**Product**
A small pneumatic parallel gripper with two jaws, for the arm of a pick-and-place robot.

**Who needs it, and why**
Builders of assembly cells who lift small frames from inside and parts with pins from outside. Grippers sit close together, and a lost air supply must not release a frame.

**Work**
- Payload 0.62 kg at 6 bar, with friction 0.1 and safety 2
- Inside grip between flat walls 47 to 50 mm apart; outside grip on 2 mm pins
- Travel 2.5 mm per jaw, both in step
- Outward force 173 N, both jaws together, at 6 bar
- Without air: the jaws open by themselves and press outward with at least 40 N anywhere in their travel
- Full travel from 4 to 6.5 bar
- Each jaw withstands a 250 N pull away from the body
- 10 million cycles, with regreasing
- Fingers exchanged by the customer return within 0.1 mm

**Size and surroundings**
- With fingers, without lead: 60 x 28 x 52 mm at most
- 150 g complete
- -10 to 90 °C, IP40

**Must fit**
- Arm: four M3 threads on 32 x 18 mm, with 5 mm centring sleeves on one diagonal
- Side mounting: two cross holes 32 mm apart
- Air: M3 ports, or two small ports in the mounting face; an outside 5/2 valve
- Signal for jaw position: 24 V DC, PNP, 0.3 m lead, three-pole M8 plug

**Business**
- 1,000 a year
- Works cost below €160
- We are a medium-sized maker of automation components, with machining, grinding, sheet-metal and assembly departments, and regular suppliers of castings, forgings, mouldings, springs, heat treatment and coatings.

## Design

**What the grip asks for**

1. **Load cases.** An inside grip holds by friction: 0.62 × 9.81 × 2 / 0.1 = 122 N from both jaws, so the 173 N target governs. A pin in 60° V-grooves is held by form across its axis. Along it, the grooves multiply friction by 1 / sin 30° = 2, so 122 / 2 = 61 N is enough. I allow 15 N of seal drag and friction from 0.1 (greased) to 0.17 (dry).

**Force from a thin body**

2. **One piston, square to the jaws, driving a wedge.**
   - One cylinder per jaw, helped by a 30 N spring, needs (86.5 + 10 N drag − 30) / 0.6 MPa = 111 mm², an 11.9 mm bore. Two side by side, with three 2 mm walls, take 29.8 mm; the limit is 28. End to end, they need a link to keep the jaws in step, and two return springs.
   - Bell cranks fit, but add two levers and two pivots, and their rounded ends bear on lines.
   - A wedge hook moves both jaws equally and bears on flat faces.

3. **Wedge angle 32°.** A 4 mm stroke gives 4 × tan 32° = 2.5 mm per jaw. Dry, the wedge passes on (cos 32° − 0.17 sin 32°) / (sin 32° + 0.17 cos 32°) = 1.12 of the piston force. The guide takes off 0.17, leaving 0.95; greased it is 1.19.
   - At 45° the dry factor is 0.54, and the opening force falls to 127 N.
   - At 20° the stroke is 6.9 mm. Guide channel and bore each grow by 2.9 mm, and the height reaches 51.8 of 52 mm.

4. **Oval piston.** The bore is 24.6 x 14.6 mm, or 313 mm²: 188 N at 6 bar, and 176 N on the rod side. A round 20 mm bore has the same area. With the switch slots in front it makes a body 27.5 mm thick, with 1.8 mm of wall behind. The oval leaves 4.7 mm there, in a 25 mm body.

**When the air fails**

5. **One opening spring, between two limits.** Fully open, 40 N at the jaws needs 40 / 0.95 + 15 + 3 = 60 N; the 3 N draw air in through port A's non-return valve. Fully shut at 4 bar, the air can overcome 0.4 × 294 − 15 = 103 N. A spring of 1.5 mm wire, 13.3 mm across and 28.5 mm long free, has 5.7 N/mm. It gives 62 N open, at 17.7 mm long, and 85 N shut. Its stress runs from 645 to 885 MPa, so it is shot peened and preset.

**Moving and guiding the jaws**

6. **Wedge hook.** Each side carries a T-slide 5.8 mm wide and 2.55 mm thick, which pushes and pulls its jaw. At 6.5 bar the piston and spring push with up to 204 + 85 = 289 N. That is 289 / (2 sin 32°) = 273 N on about 20 mm² per slide, or 14 MPa. Case-hardened 16MnCr5, ground on the slides, suits this for millions of strokes.

7. **Jaw guide.** Three trapezoidal ribs on each side of a jaw run in grooves of the housing. If one pair of ribs took the whole 250 N on the 14 mm of solid jaw outside the T-slot, its roots would see 125 N × 1.05 mm / (14 × 1.4² / 6 mm³) = 29 MPa. Bought roller guides for two jaws would take too much of the €160. Our wheel reaches only the four outer flanks of a jaw; the other eight are milled. All have 0.05 mm of play before anodising, which leaves room for distortion in the quench.

8. **Ends of stroke.** The piston lands on a boss round the rod, 0.5 mm above the bore floor, so air can get under it. At the other end, two pads meet the cover.

**Air, seals and signal**

9. **Ducts inside the walls.** Port A feeds the cover side through upright ducts, one from its front opening and one from its rear. Port B feeds the rod side through cross ducts, closed outside by pressed-in balls. One moulded gasket seals the bore and all four ducts. A four-lobed ring seals the piston, and O-rings seal the rod and its joint with the piston.

10. **Cover joint.** At 6.5 bar the cover sees 359 mm² × 0.65 = 234 N, plus 85 N from the spring. Pulling both jaws with 250 N adds 500 N, which makes 205 N per M2.5 screw. Tightening to 0.7 N m clamps each with about 0.7 / (0.2 × 0.0025) = 1,400 N.

11. **Position signal.** Two magnets in the piston, with like poles the same way, work a bought switch through the housing's 1.7 mm front wall. Two C-slots leave room for a second switch. The lead leaves at the cover end. It is coiled and tied there for delivery, and must be uncoiled before the cover is bolted to an arm.

12. **Fingers.** Flat outer faces grip frames; 60° V-grooves in the tips grip pins. Grooves of 90° would need 122 / 1.41 = 86 N along a pin, and a dry gripper closes with 74 N. The grooves are 1.6 mm deep. A 2 mm pin keeps their roots 2 mm from its axis; with the jaws shut they would be 1.8 mm from it, so the pin stops each jaw 0.2 mm before that. Two screws and two 4 mm sleeves locate each finger. The outer faces span 46 mm shut and 51 mm open.

**Making a thousand a year**

- Housing and cover: milled from 7075-T6 bar and hard anodised. The housing's blank weighs only about 84 g, and a casting would still need its bore, guide and threads machined, so a casting die saves little.
- Piston: milled from 7075-T6 and hard anodised. It runs in the polished bore without a liner.
- Wedge hook, jaws and fingers: 16MnCr5, machined and case-hardened (the fingers at the tip only). Both jaws are one part, and so are both fingers.
- Centring sleeves: 100Cr6, turned, hardened and ground.
- Cover plate: laser-cut DC01, countersunk and blackened.
- Gasket: moulded NBR.
- Spring: coiled from spring steel wire, ends closed and ground.
- Labels: die-cut from PC film.
- Bought: screws, port plugs, cable ties, balls, magnets, O-rings, piston seal, the switch with its lead and plug, and port A's non-return valve.

**Assembly and service**

1. Press in the balls; fit the rod seal; grease bore and guide.
2. Slide in both jaws, 2.5 mm further out than open.
3. Push in the wedge hook from the jaw face. Its rod finds its hole before the slides enter the flared slots and draw the jaws in.
4. Fit magnets and seals to the piston; insert it with the magnets toward the switch slots, and tighten its screw to 1 N m.
5. Add cover sleeves and spring. Press the cover down, gasket in place, and fit its four screws.
6. Fit the cover plate, port plugs and labels.
7. Fit sleeves and fingers, then the switch.
8. Pack port A's valve with the gripper; the customer fits it in the air line, close to the gripper.

For new piston seals or a new gasket, the cover comes off in a press: the screws let go while the spring is still compressed. Fingers and switch come off without opening the cylinder. Before any of this work, the supply must be shut off, any gripped frame supported, and the trapped air let out by the hand vent.

**Check against the brief**

- Outward force 173 N: met by calculation. The lowest is fully open and dry, (188 + 62 − 15) × 0.95 = 223 N.
- Payload, inside grip: met; 122 N needed.
- Payload, outside grip: met across the pin. Along a 2 mm pin, met by calculation even when dry: (176 − 83 − 15) × 0.95 = 74 N against 61 N, a safety of 2.4. Tilting of the jaws adds some friction, so this is to be tested.
- Travel 2.5 mm, in step: met.
- Wall gaps of 47 to 50 mm: met, by a span of 46 to 51 mm.
- 40 N without air: to be tested, with drag and friction. Fully open and dry, the spring gives 44 N. If the air fails while the jaws are shut, it must also suck air in through the valve of the next point. That valve must open at 0.1 bar or less, which costs 0.01 × 313 × 0.95 = 3 N and leaves 41 N. The spring's tolerance and its relaxation at 90 °C can take more than that last 1 N, so a stronger spring, which still leaves 61 N for pins, must be worked out before release.
- Frame held when the air is lost: to be tested. The spring alone misses the full 0.62 kg, which needs 61 N by friction 0.1 even with no safety. So a pilot-operated non-return valve with a hand vent comes with the gripper, for port A's line; pressure in port B's line opens it. It traps the air that grips: 223 N at first, and still (0.26 × 313 + 62 − 15) × 0.95 = 122 N when that air has leaked from 6 to 2.6 bar. How long this takes is to be tested, and the valve's price counts toward the €160.
- Full travel at 4 bar: met, with 17 N left when shut and dry.
- 250 N per jaw: met by calculation. The ribs see 29 MPa and the finger screws 125 N each, or 37 MPa, all under a tenth of yield.
- 10 million cycles: to be tested, once the stronger spring's wire is chosen by its fatigue limit at the new stresses.
- Finger return within 0.1 mm: missed sideways at the tips. The seats allow 0.08 mm at the sleeves; these are 8 mm apart and the tip is 11.3 mm beyond, so it can shift by 0.08 × (1 + 2 × 11.3 / 8) = 0.31 mm. Closer-fitting sleeves and seats must bring the 0.08 down to 0.026 mm; then to be tested with the sleeves' own tolerance.
- Size: met, 51 x 25 x 46.1 mm.
- Mass: about 135 g by estimate, without port A's valve. That may add 15 g at most, and is to be weighed.
- Temperature: seals and magnets are chosen for it; switch, lead and port A's valve to be tested at 90 °C.
- IP40: to be tested with a 1 mm wire. The slits round the jaws and under the plate are 0.3 mm at most, but open jaws leave a recess 3.15 mm wide beyond each end of the plate, which jaw and wedge close 0.9 mm inside the jaw face.
- Mounting, air and plug interfaces: met but for two centring sleeves, with M3 on 32 x 18 mm, cross holes 32 mm apart, M3 and M2 ports and a three-pole M8 plug. The 5 mm seats toward the arm are there, but their two sleeves aren't in the model yet and must be added.
- Position signal: to be tested, with the steel spring in place beside the magnets.
- Works cost: not costed; to be done before release, port A's valve included. Bar stock, repeated parts, plain guides and a bore without a liner serve it.

Trade-offs:
- The spring weakens closing.
- Without air, 44 N holds only about 0.45 kg by friction 0.1, with no safety; heavier frames depend on the trapped air.
- A pin is released when the air is lost or vented, since the jaws must then open by themselves. The manual must warn of it and call for a guard where a part can fall. Buyers must still be asked whether their cells allow one.

Port A's valve is packed loose and isn't drawn in the model below. I hold back the gripper's release until a valve has passed its tests: without one, a heavy frame can fall.

design.py (build123d, millimetres) builds the pieces and their assembly, and ends with product, the parts list, where each made piece names the folder of its shop programs. Part 1 of 2:

FILE: design.py
"""Pneumatic two-jaw parallel gripper, size 40, with a spring that holds it open.

 Port A (-x) feeds the cover side of the oval piston and
opens; port B (+x) feeds the rod side and closes. The wedge hook turns piston stroke into jaw travel."""

from math import cos, pi, radians, sin, sqrt, tan

from build123d import *


# Shop standards
EDGE = 0.2  # broken edges and hole mouths
LEAD_IN = 0.3
DRILL_POINT = 118
PITCH = {1.6: 0.35, 2: 0.4, 2.5: 0.45, 3: 0.5}
RUN_OUT = 2.5  # pitches drilled beyond a blind thread
SEAL_LEAD = 30  # degrees, where a seal enters

# Body outline, shared by housing and cover
BODY_L, BODY_W, CYLINDER_L = 50, 24, 38
LAND_W, LAND_H, LAND_R = 11, 1, 6  # raised land round the switch slots
SLOT_X, SLOT_Y, SLOT_D, SLOT_MOUTH = 2.5, -11.1, 4.2, 3.5  # C-slots
MOUNT_X, MOUNT_Y, MOUNT_THREAD, MOUNT_HOLE_D = 16, 9, 3, 2.9  # ISO 273 medium, for M2.5 through bolts
MOUNT_CORE_D = 2.6  # the M3 threads are drilled to the top of class 6H, so that those bolts pass them
MOUNT_SEAT_D, MOUNT_SEAT_DEPTH = 5, 2.5  # for 5 mm centring sleeves
SCREW_M, SCREW_HOLE_D, SCREW_HEAD_ROOM = 2.5, 2.7, 4.7  # ISO 4762 M2.5, in cover and fingers
COVER_SCREW_Y = 3
DUCT_X, DUCT_Y, DUCT_D = 10, 7.6, 1.5  # upright air ducts
SEAM, SEAM_Z = 0.1, 8.8  # fine lines across the rear of housing and cover

# Housing; heights from the jaw face
HOUSING_H, GUIDE_H = 24, 14.8
CORNER_X, CORNER_Y, FACE_CHAMFER = 2.5, 1.1, 0.55
RECESS_L, RECESS_Z = 25.3, 19.7
CHANNEL_W, CHANNEL_H, GROOVE_W = 7.5, 9.1, 11.7
RIB_Z, RIB_PITCH, RIB_COUNT, RIB_ROOT, RIB_FLANK = 2.8, 2.3, 3, 1.4, 12
# All twelve flanks of a jaw have the same play, and bear together. Anodising takes 0.012 of it, which leaves 0.076 in all:
# room for the quench, since the wheel reaches only the four outer flanks
RIB_PLAY = 0.05
CROSS_Z, CROSS_BORE_DEPTH = 13, 18
MOUNT_BORE_DEPTH = 9  # head room of mounting screws put in from the jaw face
PORT_X, PORT_Z, PORT_THREAD, PORT_DEPTH = 11, 16, 3, 3.6  # M3 air ports
SPOT_D, SPOT_DEPTH = 6.6, 0.1
PURGE_Z = 5.3
BALL_Z, BALL_D, BALL_SEAT_D, BALL_SEAT_DEPTH, BALL_SINK = 11.3, 2, 1.9, 2.5, 0.2
FEED_DEPTH = 8  # cross ducts from the ball seats into the bore
END_HOLE_Y, END_HOLE_Z, END_HOLE_DEPTH = 7.5, 9.8, 4
SLOT_END_Z, SLOT_END_D = 3.3, 4.4
LABEL_X, LABEL_Z, LABEL_L, LABEL_W, LABEL_T, LABEL_GAP = 15.3, 3.2, 9.3, 3.2, 0.2, 0.1
BORE_L, BORE_W, BORE_FLOOR = 24.6, 14.6, 10.5  # 313 mm2, and 294 on the rod side; polished to Ra 0.4
BOSS_D, BOSS_H, ROD_HOLE_D = 8, 4.5, 5  # the boss guides the rod, and the piston lands on it, so that air gets under it
ROD_GROOVE_D, ROD_GROOVE_W, ROD_GROOVE_LIP = 6.65, 1.3, 0.8  # for an O-ring 5 x 1, in the boss and in the piston
ROD_GROOVE_Z = BORE_FLOOR + BOSS_H - ROD_GROOVE_LIP - ROD_GROOVE_W / 2
COVER_THREAD_DEPTH = 5.8

# Spring cover; heights from its seat on the housing
COVER_H, TONGUE_L, TONGUE_H = 9.1, 24.3, 4.1
BULGE, BULGE_PLAY, BULGE_R = 1.8, 0.2, 3.5  # the tongue's ends swell round the gasket's groove
COVER_BORE_DEPTH, COVER_SCREW_L = 6, 8
DIRECT_THREAD, DIRECT_DEPTH = 2, 4.5  # M2 ports for hose-free supply
ROOM_D, ROOM_TOP = 13.7, 8.2  # the spring's pocket
GALLERY_X, GALLERY_D, GALLERY_TOP = -5.6, 11, 2.6  # beside that pocket, toward the ducts of port A
NOTCH_D, NOTCH_W = 10, 1.6  # from the gallery into those ducts, behind the gasket's groove

# Cover gasket: a moulded ring with an eye round each duct, captive in a groove of the tongue
GASKET_W, GASKET_H, GASKET_R, GASKET_OUT = 0.85, 1.8, 0.3, 0.675  # its middle runs so far outside the bore
EYE_D, EYE_HOLE_D, EYE_POCKET_D = 3.2, 1.6, 3.4
GASKET_GROOVE_W, GASKET_GROOVE_DEPTH = 1.25, 1.2  # with the seam of 0.2 it squeezes the ring by 0.4, 22%
NIB_D = 1.3  # four nibs hold the ring in its groove

# Piston; heights from its rod side
STROKE, PISTON_PLAY, PISTON_LOW = 4, 0.2, 11
SEAL_CORD, SEAL_GLAND, SEAL_GROOVE_W, SEAL_Z = 1.5, 1.33, 1.7, 2.15  # squeezed by 11%, for air; the groove stops short of the cross ducts of port B
PISTON_H = HOUSING_H - TONGUE_H - PISTON_LOW - STROKE  # over the two pads that meet the cover
SPRING_SEAT_L, SPRING_SEAT_Z, HUB_D, HUB_H, HUB_LEAD = 16.4, 3.5, 9.9, 9.8, 0.6
DISH_D, DISH_DEPTH, REGISTER_DEPTH = 8.3, BORE_FLOOR + BOSS_H - PISTON_LOW, 3
HUB_GROOVE_Z = DISH_DEPTH + ROD_GROOVE_LIP + ROD_GROOVE_W / 2
PISTON_SCREW_M, PISTON_SCREW_L, PISTON_HOLE_D, PISTON_HEAD_D, PISTON_SINK_D = 3, 8, 3.2, 6.72, 6.8
MAGNET_D, MAGNET_H, MAGNET_X, MAGNET_Y = 3, 2.5, 5.4, -3.6  # grade N42SH, for 90 C; like poles the same way, so that their fields add at each slot
MAGNET_SINK, GLUE_GAP = 0.2, 0.1

# Spring: 5.7 N/mm, 62 N open and 85 N shut, where 4 bar give 118 N; 645 to 885 MPa with the curvature factor
SPRING_D, SPRING_WIRE, SPRING_COILS, SPRING_FREE = 13.3, 1.5, 5.5, 28.5

# Wedge hook; heights from its apex, slide sizes square to the slide
WEDGE_ANGLE, WEDGE_Z, WEDGE_L, WEDGE_W, WEDGE_H = 32, 0.9, 17.6, 5.8, 4
CORE_FACE, SLIDE_INNER, SLIDE_OUTER, WEB_W = 0.15, 3.2, 5.75, 3
ROD_D, ROD_THREAD_DEPTH, RELIEF_D, RELIEF_W = 4.94, 6, 4.6, 0.9
ROD_TOP = PISTON_LOW + DISH_DEPTH + REGISTER_DEPTH - WEDGE_Z
TRAVEL = STROKE * tan(radians(WEDGE_ANGLE))  # 2.5 mm a jaw

# Base jaw; from its inner end and its finger face
JAW_L, JAW_W, JAW_H, JAW_OVER_RIBS, JAW_PROUD = 22.1, 7.3, 9.8, 11.3, 1
JAW_STEP_L, JAW_STEP_H, RIB_LEAD = 6, 1.9, 0.6
T_SLOT_W, T_NECK_W, LIP_GAP, SLIDE_PLAY = 6, 3.3, 0.2, 0.03
LIP_LEAD, FLOOR_LEAD = 1.1, 0.3  # depths of the two V-grooves that flare the T-slot's mouth
JAW_X = BODY_L / 2 - JAW_L
FINGER_HOLE_X, FINGER_HOLE_PITCH, JAW_THREAD_DEPTH = 18, 8, 6.7
FINGER_SEAT_D, SLEEVE_DEPTH = 4, 2  # for 4 mm centring sleeves
SLEEVE_L, SLEEVE_PLAY, SLEEVE_BORE = 3.6, 0.02, {4: 2.7, 5: 3.2}

# Cover plate over the wedge
PLATE_L, PLATE_W, PLATE_T, PLATE_R = 11.5, 20.6, 1.21, 2  # 18 gauge sheet
PLATE_SUNK, PLATE_GAP = 0.6, 0.15  # its pocket in the jaw face
PLATE_SCREW_X, PLATE_SCREW_Y, PLATE_SCREW_M, PLATE_SCREW_L = 3.5, 7.5, 1.6, 4
PLATE_HOLE_D, PLATE_SINK_D, PLATE_THREAD_DEPTH = 1.8, 3.6, 3.6  # ISO 15065 countersink
PLATE_HEAD_D, PLATE_HEAD_RIM = 3, 0.25

# Finger; from its tip and its free face
FINGER_X, FINGER_L, FINGER_W, FINGER_H = 2.7, 22.8, 9, 12
TIP_L, TIP_H, TIP_CHAMFER, VEE_W, VEE_DEPTH, STEP_R = 7.7, 5, 1.3, 1.85, 1.6, 0.4  # 60 degree groove: a 2 mm pin stops each jaw 0.2 before it is shut
FINGER_BORE_DEPTH, FINGER_SCREW_L = 6, 12

# Plugs, switch and lead
PORT_PLUG_L, PLUG_L, PLUG_SINK = 2.5, 3, 0.3
SWITCH_D, SWITCH_L, SWITCH_FLAT, SWITCH_SCREW_Z, SWITCH_WINDOW_Z, POTTING_L = 4, 22, 1.4, 2, 7, 1.4
LEAD_D, TIE_W, TIE_T, TIE_HEAD = 2.2, 2.5, 0.7, (4.6, 4.6, 3.8)
M8_BODY_L, M8_NUT_D, M8_NUT_L, M8_THREAD_D, M8_THREAD_L = 23, 9.8, 6.5, 8, 6.6  # IEC 61076-2-104, three poles
M8_GRIP_D, M8_PAD_D, M8_PAD_W, M8_PAD_Z, M8_PAD_L = 8.4, 9.2, 7.6, 15.5, 4
M8_AT, M8_WAY, M8_ROLL = Vector(22.6, 1.8, 45.5), Vector(0.62, 0.36, -0.7).normalized(), 115

# Heights over the floor
FACE_Z = FINGER_H + JAW_PROUD
COVER_Z = FACE_Z + HOUSING_H
PISTON_Z = FACE_Z + PISTON_LOW
SPRING_Z = PISTON_Z + SPRING_SEAT_Z
SPRING_L = COVER_Z + ROOM_TOP - SPRING_Z
# The clamp screw pushes the switch out against the lips of its slot.
SWITCH_Y = SLOT_Y - sqrt(SLOT_D**2 - SLOT_MOUTH**2) / 2 + sqrt(SWITCH_D**2 - SLOT_MOUTH**2) / 2
SWITCH_Z = FACE_Z + SLOT_END_Z

# Hole patterns
SIDES = (-1, 1)
MOUNT_HOLES = [(i * MOUNT_X, j * MOUNT_Y) for i in SIDES for j in SIDES]
SEATED_HOLES = [(i * MOUNT_X, i * MOUNT_Y) for i in SIDES]
PLAIN_HOLES = [(i * MOUNT_X, -i * MOUNT_Y) for i in SIDES]
COVER_SCREWS = [(i * MOUNT_X, j * COVER_SCREW_Y) for i in SIDES for j in SIDES]
PLATE_SCREWS = [(i * PLATE_SCREW_X, j * PLATE_SCREW_Y) for i in SIDES for j in SIDES]
DUCTS_A = [(-DUCT_X, j * DUCT_Y) for j in SIDES]
DUCTS_B = [(DUCT_X, j * DUCT_Y) for j in SIDES]
DIRECT_PORTS = [(i * DUCT_X, DUCT_Y) for i in SIDES]
SLOTS = [(i * SLOT_X, SLOT_Y) for i in SIDES]
MAGNETS = [(i * MAGNET_X, MAGNET_Y) for i in SIDES]
CROSS_HOLES = [(i * MOUNT_X, CROSS_Z) for i in SIDES]  # these three: x and z
PORTS = [(i * PORT_X, PORT_Z) for i in SIDES]
LABELS = [(i * LABEL_X, LABEL_Z) for i in SIDES]
END_HOLES = [(j * END_HOLE_Y, END_HOLE_Z) for j in SIDES]  # y and z
FINGER_HOLES = [FINGER_HOLE_X + i * FINGER_HOLE_PITCH / 2 for i in SIDES]
RIBS = [RIB_Z + k * RIB_PITCH for k in range(RIB_COUNT)]
NOTCHES = [Vector(at) + (Vector(GALLERY_X, 0) - Vector(at)).normalized() * NOTCH_D / 2 for at in DUCTS_A]  # each reaches the middle of its duct

UP = (Align.CENTER, Align.CENTER, Align.MIN)
DOWN = (Align.CENTER, Align.CENTER, Align.MAX)


def on_top(points, z):
    """Places on a face that looks up."""
    return [Location((x, y, z)) for x, y in points]


def on_bottom(points, z):
    """Places on a face that looks down."""
    return [Location((x, y, z), (180, 0, 0)) for x, y in points]


def on_side(points, side, sunk=0):
    """Places (x, z) on the front (-1) or the rear (1) of the housing."""
    return [Location((x, side * (BODY_W / 2 - sunk), z), (-90 * side, 0, 0)) for x, z in points]


class Turned(BasePartObject):
    """A solid of revolution about z, from a closed list of (radius, z)."""

    def __init__(self, points, mode=Mode.ADD):
        outline = Face(Wire.make_polygon([(r, 0, z) for r, z in points]))
        super().__init__(Solid.revolve(outline, 360, Axis.Z), mode=mode)


class Drilled(Turned):
    """A hole along -z in steps of (diameter, depth), with a chamfered mouth; a blind one ends flat, or in the drill's point."""

    def __init__(self, *steps, mouth=EDGE, point=False):
        points, top = [(0, 0)] + [(steps[0][0] / 2 + mouth, 0)] * (mouth > 0), mouth
        for diameter, depth in steps:
            points += [(diameter / 2, -top), (diameter / 2, -depth)]
            top = depth
        tip = point * steps[-1][0] / 2 / tan(radians(DRILL_POINT / 2))
        super().__init__(points + [(0, -top - tip)], mode=Mode.SUBTRACT)


def core_hole(size, depth):
    """Diameter and depth of the tap drill under a blind thread."""
    return size - PITCH[size], depth + RUN_OUT * PITCH[size]


class Tapped(Drilled):
    """A blind tapped hole."""

    def __init__(self, size, depth, mouth=EDGE):
        super().__init__((size, depth), core_hole(size, depth), mouth=mouth, point=True)


def body_outline(length, corner_x=EDGE, corner_y=EDGE):
    """The body from above: cut corners, and the land that blends into the front."""
    x, y, blend = length / 2, BODY_W / 2, LAND_W / 2 + sqrt(LAND_R**2 - (LAND_R - LAND_H) ** 2)
    with BuildSketch(mode=Mode.PRIVATE) as outline:
        with BuildLine():
            Polyline((0, y), (x - corner_x, y), (x, y - corner_y), (x, corner_y - y), (x - corner_x, -y), (blend, -y))
            RadiusArc((blend, -y), (LAND_W / 2, -y - LAND_H), -LAND_R)
            Line((LAND_W / 2, -y - LAND_H), (0, -y - LAND_H))
            mirror(about=Plane.YZ)
        make_face()
    return outline.sketch


def rib_half(y, play=0.0):
    """Half the thickness of a guide rib, at y from the middle."""
    return RIB_ROOT / 2 + play - (y - JAW_W / 2) * tan(radians(RIB_FLANK))


def guide_section(width, over_ribs, bottom, top, play=0.0):
    """Corners (y, z) of the multi-tooth guide, with z from the jaw face."""
    root, tip = width / 2, over_ribs / 2
    teeth = [(y, z + way * rib_half(y, play)) for z in RIBS for y, way in ((root, -1), (tip, -1), (tip, 1), (root, 1))]
    side = [(root, bottom), *teeth, (root, top)]
    return side + [(-y, z) for y, z in reversed(side)]


def slide_plane(apex=(0, 0, 0)):
    """Square to the right-hand slide of the wedge: x out through the slide's faces, z along it."""
    a = radians(WEDGE_ANGLE)
    return Plane(apex, x_dir=(cos(a), 0, -sin(a)), z_dir=(sin(a), 0, cos(a)))


def slide_x(face, z):
    """Where a face of the slide lies, at z over the apex."""
    return face / cos(radians(WEDGE_ANGLE)) + z * tan(radians(WEDGE_ANGLE))


def slot_section(grow=0.0):
    """The two C-slots for magnetic switches."""
    with BuildSketch(mode=Mode.PRIVATE) as slots:
        with Locations(SLOTS):
            Circle(SLOT_D / 2 + grow)
            Rectangle(SLOT_MOUTH + 2 * grow, SLOT_D, align=(Align.CENTER, Align.MAX))
    return slots.sketch


def tongue_outline(length, play=0.0):
    """The cover's tongue, or its recess, from above; it runs out beyond front and rear."""
    with BuildSketch(mode=Mode.PRIVATE) as outline:
        Rectangle(length, CYLINDER_L)
        SlotOverall(BORE_L + 2 * (BULGE + play), BORE_W + 2 * (BULGE + play))
        fillet(outline.vertices().filter_by_position(Axis.Y, -BORE_W, BORE_W).filter_by(lambda v: abs(v.X) < length / 2 + EDGE), BULGE_R)
    return outline.sketch


def gasket_plan(width, eye_d):
    """A band round the bore, with a round at each duct."""
    with BuildSketch(mode=Mode.PRIVATE) as plan:
        SlotOverall(BORE_L + 2 * GASKET_OUT + width, BORE_W + 2 * GASKET_OUT + width)
        SlotOverall(BORE_L + 2 * GASKET_OUT - width, BORE_W + 2 * GASKET_OUT - width, mode=Mode.SUBTRACT)
        with Locations(*DUCTS_A, *DUCTS_B):
            Circle(eye_d / 2)
    return plan.sketch


def make_housing():
    with BuildPart() as housing:
        # guide section and cylinder section, with the recess for the cover's tongue
        extrude(body_outline(BODY_L, CORNER_X, CORNER_Y), GUIDE_H, dir=(0, 0, 1))
        chamfer([e for e in housing.edges().group_by(Axis.Z)[-1] if abs(e.center().X) > LAND_W], EDGE)
        extrude(Pos(Z=GUIDE_H - EDGE) * body_outline(CYLINDER_L), HOUSING_H - GUIDE_H + EDGE, dir=(0, 0, 1))
        extrude(Pos(Z=RECESS_Z) * tongue_outline(RECESS_L, BULGE_PLAY), HOUSING_H, dir=(0, 0, 1), mode=Mode.SUBTRACT)
        chamfer(housing.edges().group_by(Axis.Z)[-1], EDGE)
        with BuildSketch(Plane.YZ):
            y, reach = BODY_W / 2 - FACE_CHAMFER, 2 * LAND_H
            Polygon((y, 0), (y + reach, 0), (y + reach, reach), align=None)
            mirror(about=Plane.YZ)
            Polygon((BODY_W / 2 - SEAM, SEAM_Z), (BODY_W / 2, SEAM_Z - SEAM), (BODY_W / 2, SEAM_Z + SEAM), align=None)
            # multi-tooth guide, with a lead-in at both ends
            Polygon(*guide_section(CHANNEL_W, GROOVE_W, 0, CHANNEL_H, RIB_PLAY), align=None)
        extrude(amount=BODY_L / 2, both=True, mode=Mode.SUBTRACT)
        ends = housing.edges().group_by(Axis.X)
        chamfer([e for e in ends[0] + ends[-1] if abs(e.center().Y) < GROOVE_W / 2 + EDGE and e.center().Z < CHANNEL_H + EDGE], EDGE)

        # oval bore round the boss of the rod seal
        with BuildSketch(Plane.XY.offset(BORE_FLOOR)):
            SlotOverall(BORE_L, BORE_W)
        extrude(amount=HOUSING_H, mode=Mode.SUBTRACT)
        mouth = housing.faces().filter_by(Plane.XY).filter_by_position(Axis.Z, RECESS_Z - EDGE, RECESS_Z + EDGE)[0]
        chamfer(mouth.inner_wires()[0].edges(), LEAD_IN, LEAD_IN / tan(radians(SEAL_LEAD)), reference=mouth)
        with Locations((0, 0, BORE_FLOOR)):
            Cylinder(BOSS_D / 2, BOSS_H, align=UP)
        with Locations(on_bottom([(0, 0)], CHANNEL_H)):
            Drilled((ROD_HOLE_D, BORE_FLOOR + BOSS_H - CHANNEL_H), mouth=LEAD_IN)
        with Locations((0, 0, ROD_GROOVE_Z)):
            Cylinder(ROD_GROOVE_D / 2, ROD_GROOVE_W, mode=Mode.SUBTRACT)

        # switch slots, each ending in the ball cutter's entry
        extrude(Pos(Z=SLOT_END_Z) * slot_section(), HOUSING_H, dir=(0, 0, 1), mode=Mode.SUBTRACT)
        with Locations([Location((x, y, SLOT_END_Z), (90, 0, 0)) for x, y in SLOTS]):
            Sphere(SLOT_END_D / 2, arc_size2=0, align=DOWN, mode=Mode.SUBTRACT)
            Cylinder(SLOT_END_D / 2, SLOT_END_D, align=UP, mode=Mode.SUBTRACT)

        # jaw face: plate pocket and mounting holes
        with BuildSketch():
            RectangleRounded(PLATE_L + 2 * PLATE_GAP, PLATE_W + 2 * PLATE_GAP, PLATE_R)
        extrude(amount=PLATE_SUNK, mode=Mode.SUBTRACT)
        with Locations(on_bottom(PLATE_SCREWS, PLATE_SUNK)):
            Tapped(PLATE_SCREW_M, PLATE_THREAD_DEPTH)
        with Locations(on_bottom(MOUNT_HOLES, 0)):
            Drilled((SCREW_HEAD_ROOM, MOUNT_BORE_DEPTH), (MOUNT_HOLE_D, HOUSING_H), mouth=0)

        # cover side: sleeve seats, cover threads and upright ducts
        with Locations(on_top(SEATED_HOLES, HOUSING_H)):
            Drilled((MOUNT_SEAT_D, SLEEVE_DEPTH))
        with Locations(on_top(COVER_SCREWS, HOUSING_H)):
            Tapped(SCREW_M, COVER_THREAD_DEPTH)
        with Locations(on_top(DUCTS_A, RECESS_Z)):
            Drilled((DUCT_D, RECESS_Z - PORT_Z), mouth=0, point=True)
        with Locations(on_top(DUCTS_B, RECESS_Z)):
            Drilled((DUCT_D, RECESS_Z - BALL_Z), mouth=0, point=True)

        # front and rear: air ports, the cross ducts of port B, and the side mounting holes
        for side in SIDES:
            with Locations(on_side(PORTS, side)):
                Tapped(PORT_THREAD, PORT_DEPTH)
            with Locations(on_side([(DUCT_X, BALL_Z)], side)):
                Drilled((BALL_SEAT_D, BALL_SEAT_DEPTH), (DUCT_D, FEED_DEPTH), mouth=EDGE / 2, point=True)
        with Locations(on_side(CROSS_HOLES, -1)):
            Drilled((MOUNT_SEAT_D, CROSS_BORE_DEPTH), (MOUNT_HOLE_D, BODY_W))
        with Locations(on_side(CROSS_HOLES, 1)):
            Drilled((MOUNT_SEAT_D, MOUNT_SEAT_DEPTH))
        with Locations(on_side([(0, PURGE_Z)], 1)):
            Tapped(PORT_THREAD, PORT_DEPTH)
            Drilled((DUCT_D, (BODY_W - CHANNEL_W) / 2), mouth=0, point=True)
        with Locations(on_side(PORTS, -1, SPOT_DEPTH)):
            Cylinder(SPOT_D / 2, LAND_H, align=UP, mode=Mode.SUBTRACT)
        with BuildSketch(Plane.XZ.offset(BODY_W / 2)):
            with Locations(LABELS):
                SlotOverall(LABEL_L + 2 * LABEL_GAP, LABEL_W + 2 * LABEL_GAP)
        extrude(amount=-LABEL_T, mode=Mode.SUBTRACT)

        # ends: threads for dust covers and sensor brackets
        with Locations([Location((i * BODY_L / 2, y, z), (0, 90 * i, 0)) for i in SIDES for y, z in END_HOLES]):
            Tapped(SCREW_M, END_HOLE_DEPTH)
    return housing.part


def make_spring_cover():
    with BuildPart() as cover:
        extrude(Pos(Z=-TONGUE_H) * body_outline(CYLINDER_L), COVER_H + TONGUE_H, dir=(0, 0, 1))
        levels = cover.edges().group_by(Axis.Z)
        chamfer(levels[0] + levels[-1], EDGE)
        with BuildSketch():  # the seats beside the tongue, whose rear stands back a little
            Rectangle(BODY_L, CYLINDER_L)
            add(tongue_outline(TONGUE_L), mode=Mode.SUBTRACT)
            with Locations((0, BODY_W / 2 - SEAM)):
                Rectangle(CYLINDER_L, LAND_H, align=(Align.CENTER, Align.MIN))
        extrude(amount=-TONGUE_H, mode=Mode.SUBTRACT)
        with Locations([Location((i * CYLINDER_L / 2, 0, 0), (0, 45, 0)) for i in SIDES]):
            Box(EDGE * sqrt(2), BODY_W, EDGE * sqrt(2), mode=Mode.SUBTRACT)
        extrude(slot_section(), COVER_H, both=True, mode=Mode.SUBTRACT)
        with Locations(on_top(SLOTS, COVER_H)):
            Cone(SLOT_D / 2 - EDGE, SLOT_D / 2 + EDGE, 2 * EDGE, align=DOWN, mode=Mode.SUBTRACT)

        # under the tongue: the spring's pocket, the gasket's groove, and the way in from port A
        with Locations(on_bottom([(0, 0)], -TONGUE_H)):
            Drilled((ROOM_D, TONGUE_H + ROOM_TOP))
        extrude(Pos(Z=-TONGUE_H) * gasket_plan(GASKET_GROOVE_W, EYE_POCKET_D), GASKET_GROOVE_DEPTH, dir=(0, 0, 1), mode=Mode.SUBTRACT)
        with Locations(on_bottom([(GALLERY_X, 0)], -TONGUE_H)):
            Drilled((GALLERY_D, TONGUE_H + GALLERY_TOP), mouth=0)
        with Locations(on_bottom(DUCTS_A[:1], -TONGUE_H)):
            Drilled((DIRECT_THREAD - PITCH[DIRECT_THREAD], TONGUE_H + GALLERY_TOP), mouth=0, point=True)
        with BuildSketch(Plane.XY.offset(GALLERY_TOP)):
            for end in NOTCHES:
                SlotArc(Edge.make_line((GALLERY_X, 0), end), NOTCH_D)
        extrude(amount=-NOTCH_W, mode=Mode.SUBTRACT)

        # mounting face: four M3 on 32 x 18, two of them with sleeve seats; cover screws; direct ports
        with Locations(on_top(PLAIN_HOLES, COVER_H)):
            Drilled((MOUNT_THREAD, COVER_H), mouth=EDGE / 2)
        with Locations(on_top(SEATED_HOLES, COVER_H)):
            Drilled((MOUNT_SEAT_D, MOUNT_SEAT_DEPTH), (MOUNT_THREAD, COVER_H), mouth=EDGE / 2)
        with Locations(on_bottom(SEATED_HOLES, 0)):
            Drilled((MOUNT_SEAT_D, SLEEVE_DEPTH), mouth=0)
        with Locations(on_top(COVER_SCREWS, COVER_H)):
            Drilled((SCREW_HEAD_ROOM, COVER_BORE_DEPTH), (SCREW_HOLE_D, COVER_H), mouth=EDGE / 2)
        with Locations(on_top(DIRECT_PORTS, COVER_H)):
            Drilled((DIRECT_THREAD, DIRECT_DEPTH), (DIRECT_THREAD - PITCH[DIRECT_THREAD], COVER_H + TONGUE_H), mouth=EDGE / 2)
    return cover.part


def make_cover_gasket():
    """It fits either way round and either way up."""
    x, y = BORE_L / 2 + GASKET_OUT, BORE_W / 2 + GASKET_OUT
    with BuildPart() as gasket:
        with BuildSketch() as plan:
            add(gasket_plan(GASKET_W, EYE_D))
            fillet(plan.vertices().filter_by(lambda v: abs(v.X) > BORE_W / 2 and abs(v.Y) > BORE_W / 4), GASKET_R)
            with Locations(*DUCTS_A, *DUCTS_B):
                Circle(EYE_HOLE_D / 2, mode=Mode.SUBTRACT)
        extrude(amount=GASKET_H / 2, both=True)
        fillet(gasket.edges().filter_by(Plane.XY), GASKET_R)
        with Locations((x, 0), (0, y), (-x, 0), (0, -y)):
            Sphere(NIB_D / 2)
    return gasket.part


def make_piston():
    with BuildPart() as piston:
        with BuildSketch():
            SlotOverall(BORE_L - PISTON_PLAY, BORE_W - PISTON_PLAY)
        extrude(amount=PISTON_H)
        chamfer(piston.edges().group_by(Axis.Z)[0], LEAD_IN)
        with BuildSketch(Plane.XY.offset(SEAL_Z)):
            SlotOverall(BORE_L, BORE_W)
            SlotOverall(BORE_L - 2 * SEAL_GLAND, BORE_W - 2 * SEAL_GLAND, mode=Mode.SUBTRACT)
        extrude(amount=SEAL_GROOVE_W / 2, both=True, mode=Mode.SUBTRACT)
        # cover side: the spring's seat between two stop pads, the hub that guides the spring, and the screw
        with Locations((0, 0, SPRING_SEAT_Z)):
            Box(SPRING_SEAT_L, BORE_W, PISTON_H, align=UP, mode=Mode.SUBTRACT)
            Cylinder(HUB_D / 2, HUB_H - SPRING_SEAT_Z, align=UP)
        chamfer(piston.edges().sort_by(Axis.Z)[-1], HUB_LEAD)
        with Locations((0, 0, HUB_H)):
            CounterSinkHole(PISTON_HOLE_D / 2, PISTON_SINK_D / 2, counter_sink_angle=90)
        # rod side: dish over the boss, register for the rod with the groove of its seal, and a magnet behind each switch slot
        with Locations(on_bottom([(0, 0)], 0)):
            Drilled((DISH_D, DISH_DEPTH))
        with Locations(on_bottom([(0, 0)], DISH_DEPTH)):
            Drilled((ROD_HOLE_D, REGISTER_DEPTH))
        with Locations((0, 0, HUB_GROOVE_Z)):
            Cylinder(ROD_GROOVE_D / 2, ROD_GROOVE_W, mode=Mode.SUBTRACT)
        with Locations(on_bottom(MAGNETS, 0)):
            Drilled((MAGNET_D + GLUE_GAP, MAGNET_H + MAGNET_SINK), mouth=0)
    return piston.part


def make_wedge_hook():
    with BuildPart() as wedge:
        # roof-shaped head
        foot, tip = slide_x(SLIDE_OUTER, 0), WEDGE_L / 2
        with BuildSketch(Plane.XZ):
            Polygon((0, 0), (foot, 0), (tip, (tip - foot) / tan(radians(WEDGE_ANGLE))), (tip, WEDGE_H), (0, WEDGE_H), align=None)
        extrude(amount=WEDGE_W / 2, both=True)
        # a groove on each side leaves a T-slide on a web
        with BuildSketch(slide_plane()):
            with Locations([(CORE_FACE, j * (WEB_W + WEDGE_W) / 2) for j in SIDES]):
                Rectangle(SLIDE_INNER - CORE_FACE, WEDGE_W, align=(Align.MIN, Align.CENTER))
        extrude(amount=WEDGE_L, both=True, mode=Mode.SUBTRACT)
        chamfer(wedge.edges().filter_by(Axis.X).group_by(Axis.Z)[-1].group_by(Axis.X)[-1], LEAD_IN)  # the slide's lead-in
        mirror(about=Plane.YZ)
        # rod, with a grinding relief and a lead-in for its seals
        r, neck = ROD_D / 2, WEDGE_H + RELIEF_W
        Turned([(0, WEDGE_H), (RELIEF_D / 2, WEDGE_H), (RELIEF_D / 2, neck), (r, neck),
                (r, ROD_TOP - 2 * LEAD_IN), (r - LEAD_IN, ROD_TOP), (0, ROD_TOP)])
        with Locations((0, 0, ROD_TOP)):
            Tapped(PISTON_SCREW_M, ROD_THREAD_DEPTH, mouth=EDGE / 2)
    return wedge.part


JAW_APEX = (-JAW_X, 0, JAW_PROUD + WEDGE_Z)  # the wedge's apex, seen from the open jaw
JAW_HOLES = [(x - JAW_X, 0) for x in FINGER_HOLES]
JAW_LEADS = [(slide_x(face, depth) - JAW_X, 0, JAW_APEX[2] + depth)  # roots of the V-grooves
             for face, depth in ((SLIDE_INNER - SLIDE_PLAY, LIP_LEAD), (SLIDE_OUTER + SLIDE_PLAY, FLOOR_LEAD))]


def make_base_jaw():
    with BuildPart() as jaw:
        with BuildSketch(Plane.YZ):
            with Locations((0, JAW_PROUD)):
                Polygon(*guide_section(JAW_W, JAW_OVER_RIBS, -JAW_PROUD, JAW_H - JAW_PROUD), align=None)
        extrude(amount=JAW_L)
        with BuildSketch() as plan:  # lead-ins at both ends of the ribs
            Rectangle(JAW_L, JAW_OVER_RIBS, align=(Align.MIN, Align.CENTER))
            chamfer(plan.vertices(), RIB_LEAD)
        extrude(amount=JAW_H, mode=Mode.INTERSECT)
        Box(2 * JAW_STEP_L, JAW_OVER_RIBS, JAW_STEP_H, align=UP, mode=Mode.SUBTRACT)  # passes the cover plate
        # slanted T-slot, behind a pocket for the wedge's core
        with BuildSketch(slide_plane(JAW_APEX)):
            with Locations((CORE_FACE + LIP_GAP, 0)):
                Rectangle(JAW_H, T_SLOT_W, align=(Align.MAX, Align.CENTER))
            with Locations((SLIDE_OUTER + SLIDE_PLAY, 0)):
                Rectangle(JAW_H, T_NECK_W, align=(Align.MAX, Align.CENTER))
                Rectangle(SLIDE_OUTER - SLIDE_INNER + 2 * SLIDE_PLAY, T_SLOT_W, align=(Align.MAX, Align.CENTER))
        extrude(amount=JAW_L, both=True, mode=Mode.SUBTRACT)
        with BuildSketch(Plane.XZ):  # lead-ins under the lips and on the floor
            for x, _, z in JAW_LEADS:
                depth = z - JAW_STEP_H
                Polygon((x, z), (x - depth, JAW_STEP_H), (x + depth, JAW_STEP_H), align=None)
        extrude(amount=JAW_W / 2, both=True, mode=Mode.SUBTRACT)
        with Locations(on_bottom(JAW_HOLES, 0)):
            Drilled((FINGER_SEAT_D, SLEEVE_DEPTH), (SCREW_M, JAW_THREAD_DEPTH), core_hole(SCREW_M, JAW_THREAD_DEPTH), point=True)
    return jaw.part


FINGER_SCREWS = [(x - FINGER_X, 0) for x in FINGER_HOLES]
FINGER_PROFILE = [(TIP_CHAMFER, 0), (FINGER_L, 0), (FINGER_L, FINGER_H), (TIP_L, FINGER_H), (TIP_L, TIP_H), (TIP_CHAMFER, TIP_H),
                  (0, TIP_H - TIP_CHAMFER), (0, (TIP_H + VEE_W) / 2), (VEE_DEPTH, TIP_H / 2), (0, (TIP_H - VEE_W) / 2), (0, TIP_CHAMFER)]


def make_finger():
    with BuildPart() as finger:
        with BuildSketch(Plane.XZ):
            Polygon(*FINGER_PROFILE, align=None)
        extrude(amount=FINGER_W / 2, both=True)
        fillet(finger.edges().filter_by(Axis.Y).sort_by_distance((TIP_L, 0, TIP_H))[0], STEP_R)
        chamfer(finger.edges().filter_by(Axis.Z).group_by(Axis.X)[-1], EDGE)
        with Locations(on_bottom(FINGER_SCREWS, 0)):
            Drilled((SCREW_HEAD_ROOM, FINGER_BORE_DEPTH), (SCREW_HOLE_D, FINGER_H))
        with Locations(on_top(FINGER_SCREWS, FINGER_H)):
            Drilled((FINGER_SEAT_D, SLEEVE_DEPTH))
    return finger.part


def make_cover_plate():
    with BuildPart() as plate:
        with BuildSketch():
            RectangleRounded(PLATE_L, PLATE_W, PLATE_R)
        extrude(amount=PLATE_T)
        with Locations(on_top(PLATE_SCREWS, PLATE_T)):
            CounterSinkHole(PLATE_HOLE_D / 2, PLATE_SINK_D / 2, counter_sink_angle=90)
    return plate.part


def centring_sleeve(size):
    with BuildPart() as sleeve:
        Cylinder((size - SLEEVE_PLAY) / 2, SLEEVE_L)
        chamfer(sleeve.edges().filter_by(GeomType.CIRCLE), LEAD_IN)
        Hole(SLEEVE_BORE[size] / 2)
    return sleeve.part


def make_finger_sleeve():
    return centring_sleeve(FINGER_SEAT_D)


def make_cover_sleeve():
    return centring_sleeve(MOUNT_SEAT_D)


def make_spring():
    with BuildPart() as spring:
        Cylinder(SPRING_D / 2, SPRING_L, align=UP)
        Hole(SPRING_D / 2 - SPRING_WIRE)
    return spring.part


def make_label():
    with BuildPart() as label:
        with BuildSketch():
            SlotOverall(LABEL_L, LABEL_W)
        extrude(amount=LABEL_T)
    return label.part


# Bought parts


def hex_socket(across_flats, top, depth):
    with BuildPart(mode=Mode.PRIVATE) as socket:
        with BuildSketch(Plane.XY.offset(top)):
            RegularPolygon(across_flats / 2, 6, major_radius=False)
        extrude(amount=-depth)
    return socket.part


def star_socket(across_lobes, depth):
    """ISO 10664 hexalobular socket, down from z = 0."""
    with BuildPart(mode=Mode.PRIVATE) as socket:
        with BuildSketch():
            Circle(across_lobes / 2)
            with PolarLocations(0.54 * across_lobes, 6):
                Circle(0.18 * across_lobes, mode=Mode.SUBTRACT)
        extrude(amount=-depth)
    return socket.part


def shank(size, length):
    """The lower corners of a screw's profile."""
    return [(size / 2, 0.12 * size - length), (0.38 * size, -length), (0, -length)]


def cap_screw(length, head_d=4.5, head_h=2.5, key=2):
    with BuildPart() as screw:
        Turned([(0, head_h), (head_d / 2 - EDGE, head_h), (head_d / 2, head_h - EDGE), (head_d / 2, 0), (SCREW_M / 2, 0), *shank(SCREW_M, length)])
        add(hex_socket(key, head_h, 0.55 * head_h), mode=Mode.SUBTRACT)
    return screw.part


def make_cover_screw():
    return cap_screw(COVER_SCREW_L)


def make_finger_screw():
    return cap_screw(FINGER_SCREW_L)


def countersunk(size, length, head_d, socket, rim=0.0):
    with BuildPart() as screw:
        head = [(0, 0), (head_d / 2, 0)] + [(head_d / 2, -rim)] * (rim > 0)
        Turned([*head, (size / 2, (size - head_d) / 2 - rim), *shank(size, length)])
        add(socket, mode=Mode.SUBTRACT)
    return screw.part


def make_piston_screw():
    return countersunk(PISTON_SCREW_M, PISTON_SCREW_L, PISTON_HEAD_D, hex_socket(2, 0, 1.3))


def make_plate_screw():
    return countersunk(PLATE_SCREW_M, PLATE_SCREW_L, PLATE_HEAD_D, star_socket(1.45, 0.6), PLATE_HEAD_RIM)  # T5


def set_screw(size, length, socket):
    with BuildPart() as screw:
        Turned([(0, 0), (size / 2, 0), *shank(size, length)])
        add(socket, mode=Mode.SUBTRACT)
    return screw.part


def make_port_plug():
    return set_screw(PORT_THREAD, PORT_PLUG_L, star_socket(1.75, 1.2))  # T6


def make_small_set_screw():
    return set_screw(DIRECT_THREAD, PLUG_L, hex_socket(0.9, 0, 1.2))


def make_sealing_ball():
    with BuildPart() as ball:
        Sphere(BALL_D / 2)
    return ball.part


def make_magnet():
    with BuildPart() as magnet:
        Cylinder(MAGNET_D / 2, MAGNET_H, align=UP)
        chamfer(magnet.edges().filter_by(GeomType.CIRCLE), 0.15)
    return magnet.part


def make_rod_seal(cord=1):
    with BuildPart() as seal:
        Torus((ROD_HOLE_D + cord) / 2, cord / 2)
    return seal.part


def make_piston_seal():
    """A four-lobed ring, laid into the piston's oval groove."""
    lobe = 0.22 * SEAL_CORD
    with BuildPart() as seal:
        with BuildSketch(mode=Mode.PRIVATE) as oval:
            SlotOverall(BORE_L - SEAL_GLAND, BORE_W - SEAL_GLAND)
        with BuildSketch(Plane.YZ):
            with Locations(((BORE_W - SEAL_GLAND) / 2, 0)):
                Rectangle(SEAL_CORD - 1.4 * lobe, SEAL_CORD - 1.4 * lobe)
                with GridLocations(SEAL_CORD - 2 * lobe, SEAL_CORD - 2 * lobe, 2, 2):
                    Circle(lobe)
        sweep(path=oval.sketch.wire())
    return seal.part


SWITCH_SCREW_Y = SLOT_Y + sqrt(SLOT_D**2 - (0.76 * DIRECT_THREAD) ** 2) / 2 - PLUG_L - SWITCH_Y  # its tip bears on the slot


def make_switch():
    with BuildPart() as switch:
        Cylinder(SWITCH_D / 2, SWITCH_L, align=UP)
        with Locations((0, 0, SWITCH_L)):
            Cone(SWITCH_FLAT, LEAD_D / 2, POTTING_L, align=UP)
        split(bisect_by=Plane.XZ.offset(SWITCH_FLAT + 0.01), keep=Keep.BOTTOM)
        with Locations(Location((0, -SWITCH_D / 2, SWITCH_SCREW_Z), (90, 0, 0))):
            Drilled((1.2, SWITCH_D / 2 + SWITCH_SCREW_Y - EDGE), (DIRECT_THREAD, SWITCH_D), mouth=0)
        with Locations((0, -SWITCH_FLAT, SWITCH_WINDOW_Z)):
            Box(0.9, 2 * EDGE, 0.9, mode=Mode.SUBTRACT)
    return switch.part


def make_m8_plug_body():
    """The overmoulded body, from the lead toward the pins, with a slotted strain relief, two grip pads and the mould's seam."""
    r, pad_end = M8_GRIP_D / 2, M8_PAD_Z + M8_PAD_L
    skin = [(3.5, 2.3), (r - EDGE, 12.5), (r, 12.5), (r, 22.3)]
    with BuildPart() as body:
        Turned([(0, M8_BODY_L), (LEAD_D / 2, M8_BODY_L), (LEAD_D / 2, 0), (3.2, 0), (3.8, 0.6), (3.8, 2), *skin,
                (3.5, 22.3), (3.5, M8_BODY_L), (2.7, M8_BODY_L), (2.7, M8_BODY_L + M8_NUT_L), (0, M8_BODY_L + M8_NUT_L)])
        with BuildSketch(Plane.XY.offset(M8_PAD_Z)):
            Circle(M8_PAD_D / 2)
            Circle(LEAD_D, mode=Mode.SUBTRACT)
            Rectangle(M8_PAD_D, M8_PAD_W, mode=Mode.INTERSECT)
        extrude(amount=M8_PAD_L)
        with BuildSketch(Plane.XZ):
            ridge = [*skin[:-1], (r, M8_PAD_Z), (M8_PAD_D / 2, M8_PAD_Z), (M8_PAD_D / 2, pad_end), (r, pad_end), skin[-1]]
            Polygon((LEAD_D, skin[0][1]), *[(x + SEAM, z) for x, z in ridge], (LEAD_D, skin[-1][1]), align=None)
            mirror(about=Plane.YZ)
        extrude(amount=SEAM, both=True)
        with BuildSketch(*[Plane.XY.offset(2.8 + 2 * k) for k in range(5)]):
            Circle(M8_NUT_D / 2)
            Circle(2.7, mode=Mode.SUBTRACT)
            Rectangle(M8_NUT_D, 1.2, mode=Mode.SUBTRACT)
            Rectangle(1.2, M8_NUT_D, mode=Mode.SUBTRACT)
        extrude(amount=0.9, mode=Mode.SUBTRACT)
        with Locations((0, 0, M8_BODY_L + M8_NUT_L)):
            with PolarLocations(1.7, 3, angular_range=270):
                Cylinder(0.5, M8_THREAD_L - 1, align=UP)
    return body.part


def make_m8_plug_nut():
    """The knurled coupling screw, M8 x 1."""
    r, t, end = M8_NUT_D / 2, M8_THREAD_D / 2, M8_NUT_L + M8_THREAD_L
    crests = [(t - depth, M8_NUT_L + k + along) for k in range(round(M8_THREAD_L) - 1) for depth, along in ((0.55, 0.5), (0, 0.95), (0, 1.05))]
    with BuildPart() as nut:
        Turned([(2.75, 0), (r - LEAD_IN, 0), (r, LEAD_IN), (r, M8_NUT_L - LEAD_IN), (r - LEAD_IN, M8_NUT_L), (t - 0.55, M8_NUT_L),
                *crests, (t - 0.55, end), (2.75, end)])
        with Locations([(0, 0, M8_NUT_L * k / 3) for k in (1, 2)]):
            Torus(r, EDGE, mode=Mode.SUBTRACT)
        for hand in SIDES:  # diamond knurl
            with Locations([(0, 0, M8_NUT_L * k / 4) for k in (1, 3)]), PolarLocations(r, 30), Locations(Rot(30 * hand, 0, 0) * Rot(0, 0, 45)):
                Box(0.24, 0.24, 3.4, mode=Mode.SUBTRACT)
    return nut.part


def cable_tie(strands, head_at, head_turn, tail):
    """A band drawn round the strands (centres in its plane, x across and y up), with its head and cut tail."""
    with BuildPart() as tie:
        with BuildSketch(mode=Mode.PRIVATE) as bundle:
            Polygon(*strands, align=None)
        with BuildSketch():
            offset(bundle.sketch, LEAD_D / 2 + TIE_T)
        extrude(amount=TIE_W / 2, both=True)
        with Locations(Location(head_at, (0, 0, head_turn)) * Rot(-90, 0, 0)):
            Box(*TIE_HEAD)
            fillet(tie.edges(Select.LAST).filter_by(lambda e: abs(e.length - TIE_HEAD[2]) < 0.01), TIE_T)
            with Locations((0, 0, TIE_HEAD[2] / 2)):
                Box(TIE_W - EDGE, TIE_W + LEAD_IN, 2, mode=Mode.SUBTRACT)
            with Locations((0, 0, TIE_HEAD[2] / 2 + tail)):
                Box(TIE_T, TIE_W, 1 + tail, align=DOWN)
        with BuildSketch():
            offset(bundle.sketch, LEAD_D / 2)
        extrude(amount=TIE_HEAD[0], both=True, mode=Mode.SUBTRACT)
    return tie.part


def make_black_tie():
    return cable_tie([(-2.3, -1.4), (1.6, -0.7), (1.3, 2.1), (-1.4, 0.8)], (1, 5.4), 8, tail=1.1)


def make_white_tie():
    return cable_tie([(-0.4, 1.2), (0.2, -1.3), (0.4, -1.2), (-0.2, 1.3)], (0.9, -4.3), 190, tail=0)

# The lead rises from the switch and lies in three turns over the cover.
LEAD = [(SLOT_X, SWITCH_Y, SWITCH_Z + SWITCH_L + POTTING_L), (2.7, -11, 44.6), (4.3, -9.6, 48.5), (9, -5.7, 52.3), (18.5, 1, 52.2),
        (23.9, 10.2, 54.5), (19.9, 19.2, 58.6), (9.6, 21.7, 60.8), (-0.1, 16.2, 59.7), (-2.5, 6.2, 55.4), (2.8, -3.1, 51.5),
        (13, -3.7, 50.1), (21.9, 0.7, 50.9), (27.8, 9, 54.3), (25.6, 19.1, 58.4), (16, 25.3, 61), (5, 23.9, 61.3), (-2.7, 16.9, 59.1),
        (-4.6, 8.7, 55), (-0.1, 1.3, 50.8), (9.7, -4.1, 48.2), (21.5, -2.2, 49.4), (29.5, 8.7, 52.6), (27.6, 20.5, 55.5),
        (17.4, 26.1, 58.3), (5.6, 21.6, 58.7), (0.9, 9.3, 57.1), (5.1, -0.2, 53.8), (14.2, -0.9, 50.5), tuple(M8_AT), tuple(M8_AT + M8_WAY * M8_BODY_L)]
LEAD_WAYS = [(0, 0, 1), *[tuple((Vector(b) - Vector(a)).normalized()) for a, b in zip(LEAD, LEAD[2:-1])], tuple(M8_WAY), tuple(M8_WAY)]
BLACK_TIE_AT = Plane((17, -1.7, 50.2), x_dir=(-0.42, 0.91, 0), z_dir=(0.91, 0.42, 0))
WHITE_TIE_AT = Plane((15.3, 25.8, 59.9), x_dir=(0, 1, 0), z_dir=(1, 0, 0))


if __name__ == "__main__":
    jaw, finger, label, small_screw = make_base_jaw(), make_finger(), make_label(), make_small_set_screw()
    rod_seal, magnet, ball, plug = make_rod_seal(), make_magnet(), make_sealing_ball(), make_port_plug()
    cover_screw, plate_screw, finger_screw = make_cover_screw(), make_plate_screw(), make_finger_screw()
    cover_sleeve, finger_sleeve = make_cover_sleeve(), make_finger_sleeve()
    face, left, m8 = Pos(Z=FACE_Z), Rot(Z=180), Location(Plane(M8_AT, z_dir=M8_WAY)) * Rot(Z=M8_ROLL)
    finger_holes = [(i * x, 0) for i in (1, -1) for x in FINGER_HOLES]
    plate_face = FACE_Z + PLATE_SUNK - PLATE_T

    assembly = Compound(children=[
        face * make_housing(),  # Housing-1
        Location((0, 0, COVER_Z)) * make_spring_cover(),  # Spring cover-1
        Location((0, 0, (FACE_Z + RECESS_Z + COVER_Z - TONGUE_H + GASKET_GROOVE_DEPTH) / 2)) * make_cover_gasket(),  # Cover gasket-1
        *[at * cover_sleeve for at in on_top(SEATED_HOLES, COVER_Z - SLEEVE_DEPTH + SLEEVE_L / 2)],  # Cover sleeve
        *[at * cover_screw for at in on_top(COVER_SCREWS, COVER_Z + COVER_H - COVER_BORE_DEPTH)],  # Cover screw with thread lock
        Location((0, 0, FACE_Z + ROD_GROOVE_Z)) * rod_seal,  # Rod seal-1
        Location((0, 0, FACE_Z + WEDGE_Z)) * make_wedge_hook(),  # Wedge hook-1
        Location((0, 0, PISTON_Z)) * make_piston(),  # Piston-1
        Location((0, 0, PISTON_Z + SEAL_Z)) * make_piston_seal(),  # Piston seal-1
        Location((0, 0, PISTON_Z + HUB_GROOVE_Z)) * rod_seal,  # Hub seal-1
        Location((0, 0, PISTON_Z + HUB_H - (PISTON_SINK_D - PISTON_HEAD_D) / 2)) * make_piston_screw(),  # Piston screw with thread lock-1
        *[at * magnet for at in on_top(MAGNETS, PISTON_Z + MAGNET_SINK)],  # Magnet
        Location((0, 0, SPRING_Z)) * make_spring(),  # Spring-1
        Location((JAW_X, 0, FINGER_H)) * jaw,  # Base jaw-1
        left * Location((JAW_X, 0, FINGER_H)) * jaw,  # Base jaw-2
        Location((FINGER_X, 0, 0)) * finger,  # Finger-1
        left * Location((FINGER_X, 0, 0)) * finger,  # Finger-2
        *[at * finger_sleeve for at in on_top(finger_holes, FINGER_H + SLEEVE_DEPTH - SLEEVE_L / 2)],  # Finger sleeve
        *[at * finger_screw for at in on_bottom(finger_holes, FINGER_BORE_DEPTH)],  # Finger screw with thread lock
        Location((0, 0, FACE_Z + PLATE_SUNK), (180, 0, 0)) * make_cover_plate(),  # Cover plate-1
        *[at * plate_screw for at in on_bottom(PLATE_SCREWS, plate_face + (PLATE_SINK_D - PLATE_HEAD_D) / 2 - PLATE_HEAD_RIM)],  # Plate screw with thread lock
        *[face * at * plug for at in on_side([*PORTS, (0, PURGE_Z)], 1, PLUG_SINK)],  # Port plug
        *[at * small_screw for at in on_top(DIRECT_PORTS, COVER_Z + COVER_H - PLUG_SINK)],  # Direct port plug
        *[face * at * ball for side in SIDES for at in on_side([(DUCT_X, BALL_Z)], side, BALL_SINK + BALL_D / 2)],  # Sealing ball
        face * on_side(LABELS, -1, LABEL_T)[0] * label,  # Type label-1
        face * on_side(LABELS, -1, LABEL_T)[1] * label,  # Name label-1
        Location((SLOT_X, SWITCH_Y, SWITCH_Z)) * make_switch(),  # Magnetic switch-1
        Location((SLOT_X, SWITCH_Y + SWITCH_SCREW_Y, SWITCH_Z + SWITCH_SCREW_Z), (90, 0, 0)) * small_screw,  # Switch clamp screw-1
        m8 * make_m8_plug_body(),  # M8 plug-1
        m8 * Pos(Z=M8_BODY_L) * make_m8_plug_nut(),  # M8 plug nut-1
        Location(BLACK_TIE_AT) * make_black_tie(),  # Black cable tie-1
        Location(WHITE_TIE_AT) * make_white_tie(),  # White cable tie-1
    ])

    def copies(name, *numbers):
        return [f"{name}-{n}" for n in numbers]

    def thread(size, start, end, male=True):
        return [{"male": male, "d": size, "pitch": PITCH[size], "from": start, "to": end}]

    def put(names, way, travel, **more):
        return {"put": names, "from": way, "travel": travel, **more}

    def flanks(x, z, play=0.0, y=(JAW_W + JAW_OVER_RIBS) / 4):
        """A point on each flank of the guide: first the two outer flanks of each side, then the inner ones."""
        heights = sorted((z + rib + way * rib_half(y, play) for rib in RIBS for way in SIDES), key=lambda h: -abs(h - z - RIBS[1]))
        return [[x, j * y, h] for h in heights for j in SIDES]

    def slide_faces(apex_x, apex_z, play=0.0, z=WEDGE_H / 2):
        """A point on the inner and on the outer face of the right-hand slide, or of its slot."""
        return [[apex_x + slide_x(face, z), (WEB_W + WEDGE_W) / 4, apex_z + z] for face in (SLIDE_INNER - play, SLIDE_OUTER + play)]

    ABOVE, BELOW, FRONT, REAR = [0, 0, 1], [0, 0, -1], [0, -1, 0], [0, 1, 0]
    SWITCH = "magnetic switch for 4 mm C-slot, PNP normally open, 10 to 30 V DC 50 mA, with 0.3 m lead and M8 plug"
    BORE_AREA = pi * BORE_W**2 / 4 + BORE_W * (BORE_L - BORE_W)
    piston_force = round(0.6 * BORE_AREA)  # at 6 bar
    jaws_out = WEDGE_L / 2 - JAW_X + LEAD_IN
    slide_z = FACE_Z + WEDGE_Z + WEDGE_H / 2
    slide_middle = slide_x((SLIDE_INNER + SLIDE_OUTER) / 2, WEDGE_H / 2)

    product = {
        "name": "Pneumatic two-jaw parallel gripper, size 40, spring opened",
        "yearly": 1000,
        "pieces": {
            "Housing": {"folder": "housing", "material": "aluminium 7075-T6", "finish": "#8f8a6c anodised aluminium"},
            "Spring cover": {"folder": "spring_cover", "material": "aluminium 7075-T6", "finish": "#7f7655 anodised aluminium"},
            "Piston": {"folder": "piston", "material": "aluminium 7075-T6", "finish": "#a8a484 anodised aluminium"},
            "Wedge hook": {"folder": "wedge_hook", "material": "case-hardening steel 16MnCr5", "finish": "steel"},
            "Base jaw": {"folder": "base_jaw", "material": "case-hardening steel 16MnCr5", "finish": "blackened steel"},
            "Finger": {"folder": "finger", "material": "case-hardening steel 16MnCr5", "finish": "#77777a steel"},
            "Cover plate": {"folder": "cover_plate", "material": "steel DC01", "finish": "blackened steel"},
            "Cover gasket": {"folder": "cover_gasket", "material": "rubber NBR", "finish": "#3a2a18 rubber"},
            "Cover sleeve": {"folder": "cover_sleeve", "material": "bearing steel 100Cr6", "finish": "steel"},
            "Finger sleeve": {"folder": "finger_sleeve", "material": "bearing steel 100Cr6", "finish": "steel"},
            "Spring": {"folder": "spring", "material": "spring steel", "finish": "steel"},
            "Type label": {"folder": "label", "material": "PC", "finish": "#1f4488 plastic"},
            "Name label": {"folder": "label", "material": "PC", "finish": "#3a32b8 plastic"},
            "Cover screw with thread lock": {"bought": f"ISO4762 M{SCREW_M}x{COVER_SCREW_L}", "finish": "blackened steel"},
            "Finger screw with thread lock": {"bought": f"ISO4762 M{SCREW_M}x{FINGER_SCREW_L}", "finish": "blackened steel"},
            "Piston screw with thread lock": {"bought": f"ISO10642 M{PISTON_SCREW_M}x{PISTON_SCREW_L}"},
            "Plate screw with thread lock": {"bought": "countersunk screw M1.6x4, head as ISO 7046, hexalobular T5", "material": "steel", "finish": "zinc steel",
                                             "threads": thread(PLATE_SCREW_M, [0, 0, (PLATE_SCREW_M - PLATE_HEAD_D) / 2 - PLATE_HEAD_RIM], [0, 0, -PLATE_SCREW_L])},
            "Port plug": {"bought": "set screw M3x2.5, hexalobular T6, coated with sealant", "material": "steel", "finish": "#7f9fae steel",
                          "threads": thread(PORT_THREAD, [0, 0, 0], [0, 0, -PORT_PLUG_L])},
            "Direct port plug": {"bought": f"ISO4026 M{DIRECT_THREAD}x{PLUG_L}"},  # set in thread sealant
            "Switch clamp screw": {"bought": f"ISO4026 M{DIRECT_THREAD}x{PLUG_L}", "finish": "blackened steel"},  # comes in the switch; listed apart
            "Sealing ball": {"bought": f"BALL {BALL_D}", "finish": "blackened steel"},
            "Magnet": {"bought": f"MAGNET {MAGNET_D}x{MAGNET_H}"},
            "Rod seal": {"bought": "ORING 5x1", "material": "rubber NBR"},
            "Hub seal": {"bought": "ORING 5x1", "material": "rubber NBR"},
            "Piston seal": {"bought": "quad ring 18 x 1.5, NBR 70", "material": "rubber NBR", "finish": "black rubber"},
            "Magnetic switch": {"bought": SWITCH, "material": "PA6-GF30", "finish": "black plastic", "grams": 1,
                                "threads": thread(DIRECT_THREAD, [0, SWITCH_SCREW_Y - EDGE, SWITCH_SCREW_Z], [0, SWITCH_D / 2, SWITCH_SCREW_Z], male=False)},
            "M8 plug": {"bought": SWITCH, "material": "TPU", "finish": "black plastic", "grams": 2},
            "M8 plug nut": {"bought": SWITCH, "material": "brass", "finish": "nickel", "grams": 4},
            "Black cable tie": {"bought": "cable tie 2.5 mm, black", "material": "PA6", "finish": "black plastic", "flexible": True},
            "White cable tie": {"bought": "cable tie 2.5 mm, natural", "material": "PA6", "finish": "#e6e6dc plastic", "flexible": True},
        },
        "bodies": {
            "frame": ["Housing-1"],
            "piston": ["Piston-1", "Wedge hook-1", "Piston seal-1", "Hub seal-1", "Piston screw with thread lock-1", *copies("Magnet", 1, 2)],
            "right jaw": ["Base jaw-1", "Finger-1", *copies("Finger sleeve", 1, 2), *copies("Finger screw with thread lock", 1, 2)],
            "left jaw": ["Base jaw-2", "Finger-2", *copies("Finger sleeve", 3, 4), *copies("Finger screw with thread lock", 3, 4)],
        },
        "joins": [
            *[[name, "Piston-1", "glue"] for name in copies("Magnet", 1, 2)],
            *[[name, "Housing-1", "press"] for name in copies("Sealing ball", 1, 2)],
            ["Type label-1", "Housing-1", "glue"],
            ["Name label-1", "Housing-1", "glue"],
        ],
        "joints": [
            {"name": "piston", "type": "slide", "on": "frame", "moves": "piston", "at": [0, 0, PISTON_Z + SEAL_Z], "axis": ABOVE, "range": [0, STROKE]},
            {"name": "right jaw", "type": "slide", "on": "frame", "moves": "right jaw", "at": [JAW_X + JAW_L / 2, 0, FACE_Z + RIBS[1]],
             "axis": [-1, 0, 0], "range": [0, TRAVEL]},
            {"name": "left jaw", "type": "slide", "on": "frame", "moves": "left jaw", "at": [-JAW_X - JAW_L / 2, 0, FACE_Z + RIBS[1]],
             "axis": [1, 0, 0], "range": [0, TRAVEL]},
        ],
        "loops": [{"between": [body, "piston"], "type": "slot", "at": [i * slide_middle, 0, slide_z], "axis": REAR,
                   "along": [i * sin(radians(WEDGE_ANGLE)), 0, cos(radians(WEDGE_ANGLE))]} for i, body in ((1, "right jaw"), (-1, "left jaw"))],
        "stops": [
            {"joint": "piston", "at": 0, "between": ["Piston-1", "Housing-1"]},
            {"joint": "piston", "at": STROKE, "between": ["Piston-1", "Spring cover-1"]},
        ],
        "springs": [{"copy": "Spring-1", "from": ["piston", [0, 0, SPRING_Z]], "to": ["frame", [0, 0, SPRING_Z + SPRING_L]]}],
        # Rated at 6 bar and peak at 6.5, on the cover side and without the spring; the rod side gives 6% less
        "drives": [{"joint": "piston", "by": ["Housing-1", "Piston-1"], "rated": piston_force, "peak": round(0.65 * BORE_AREA), "speed": 200}],
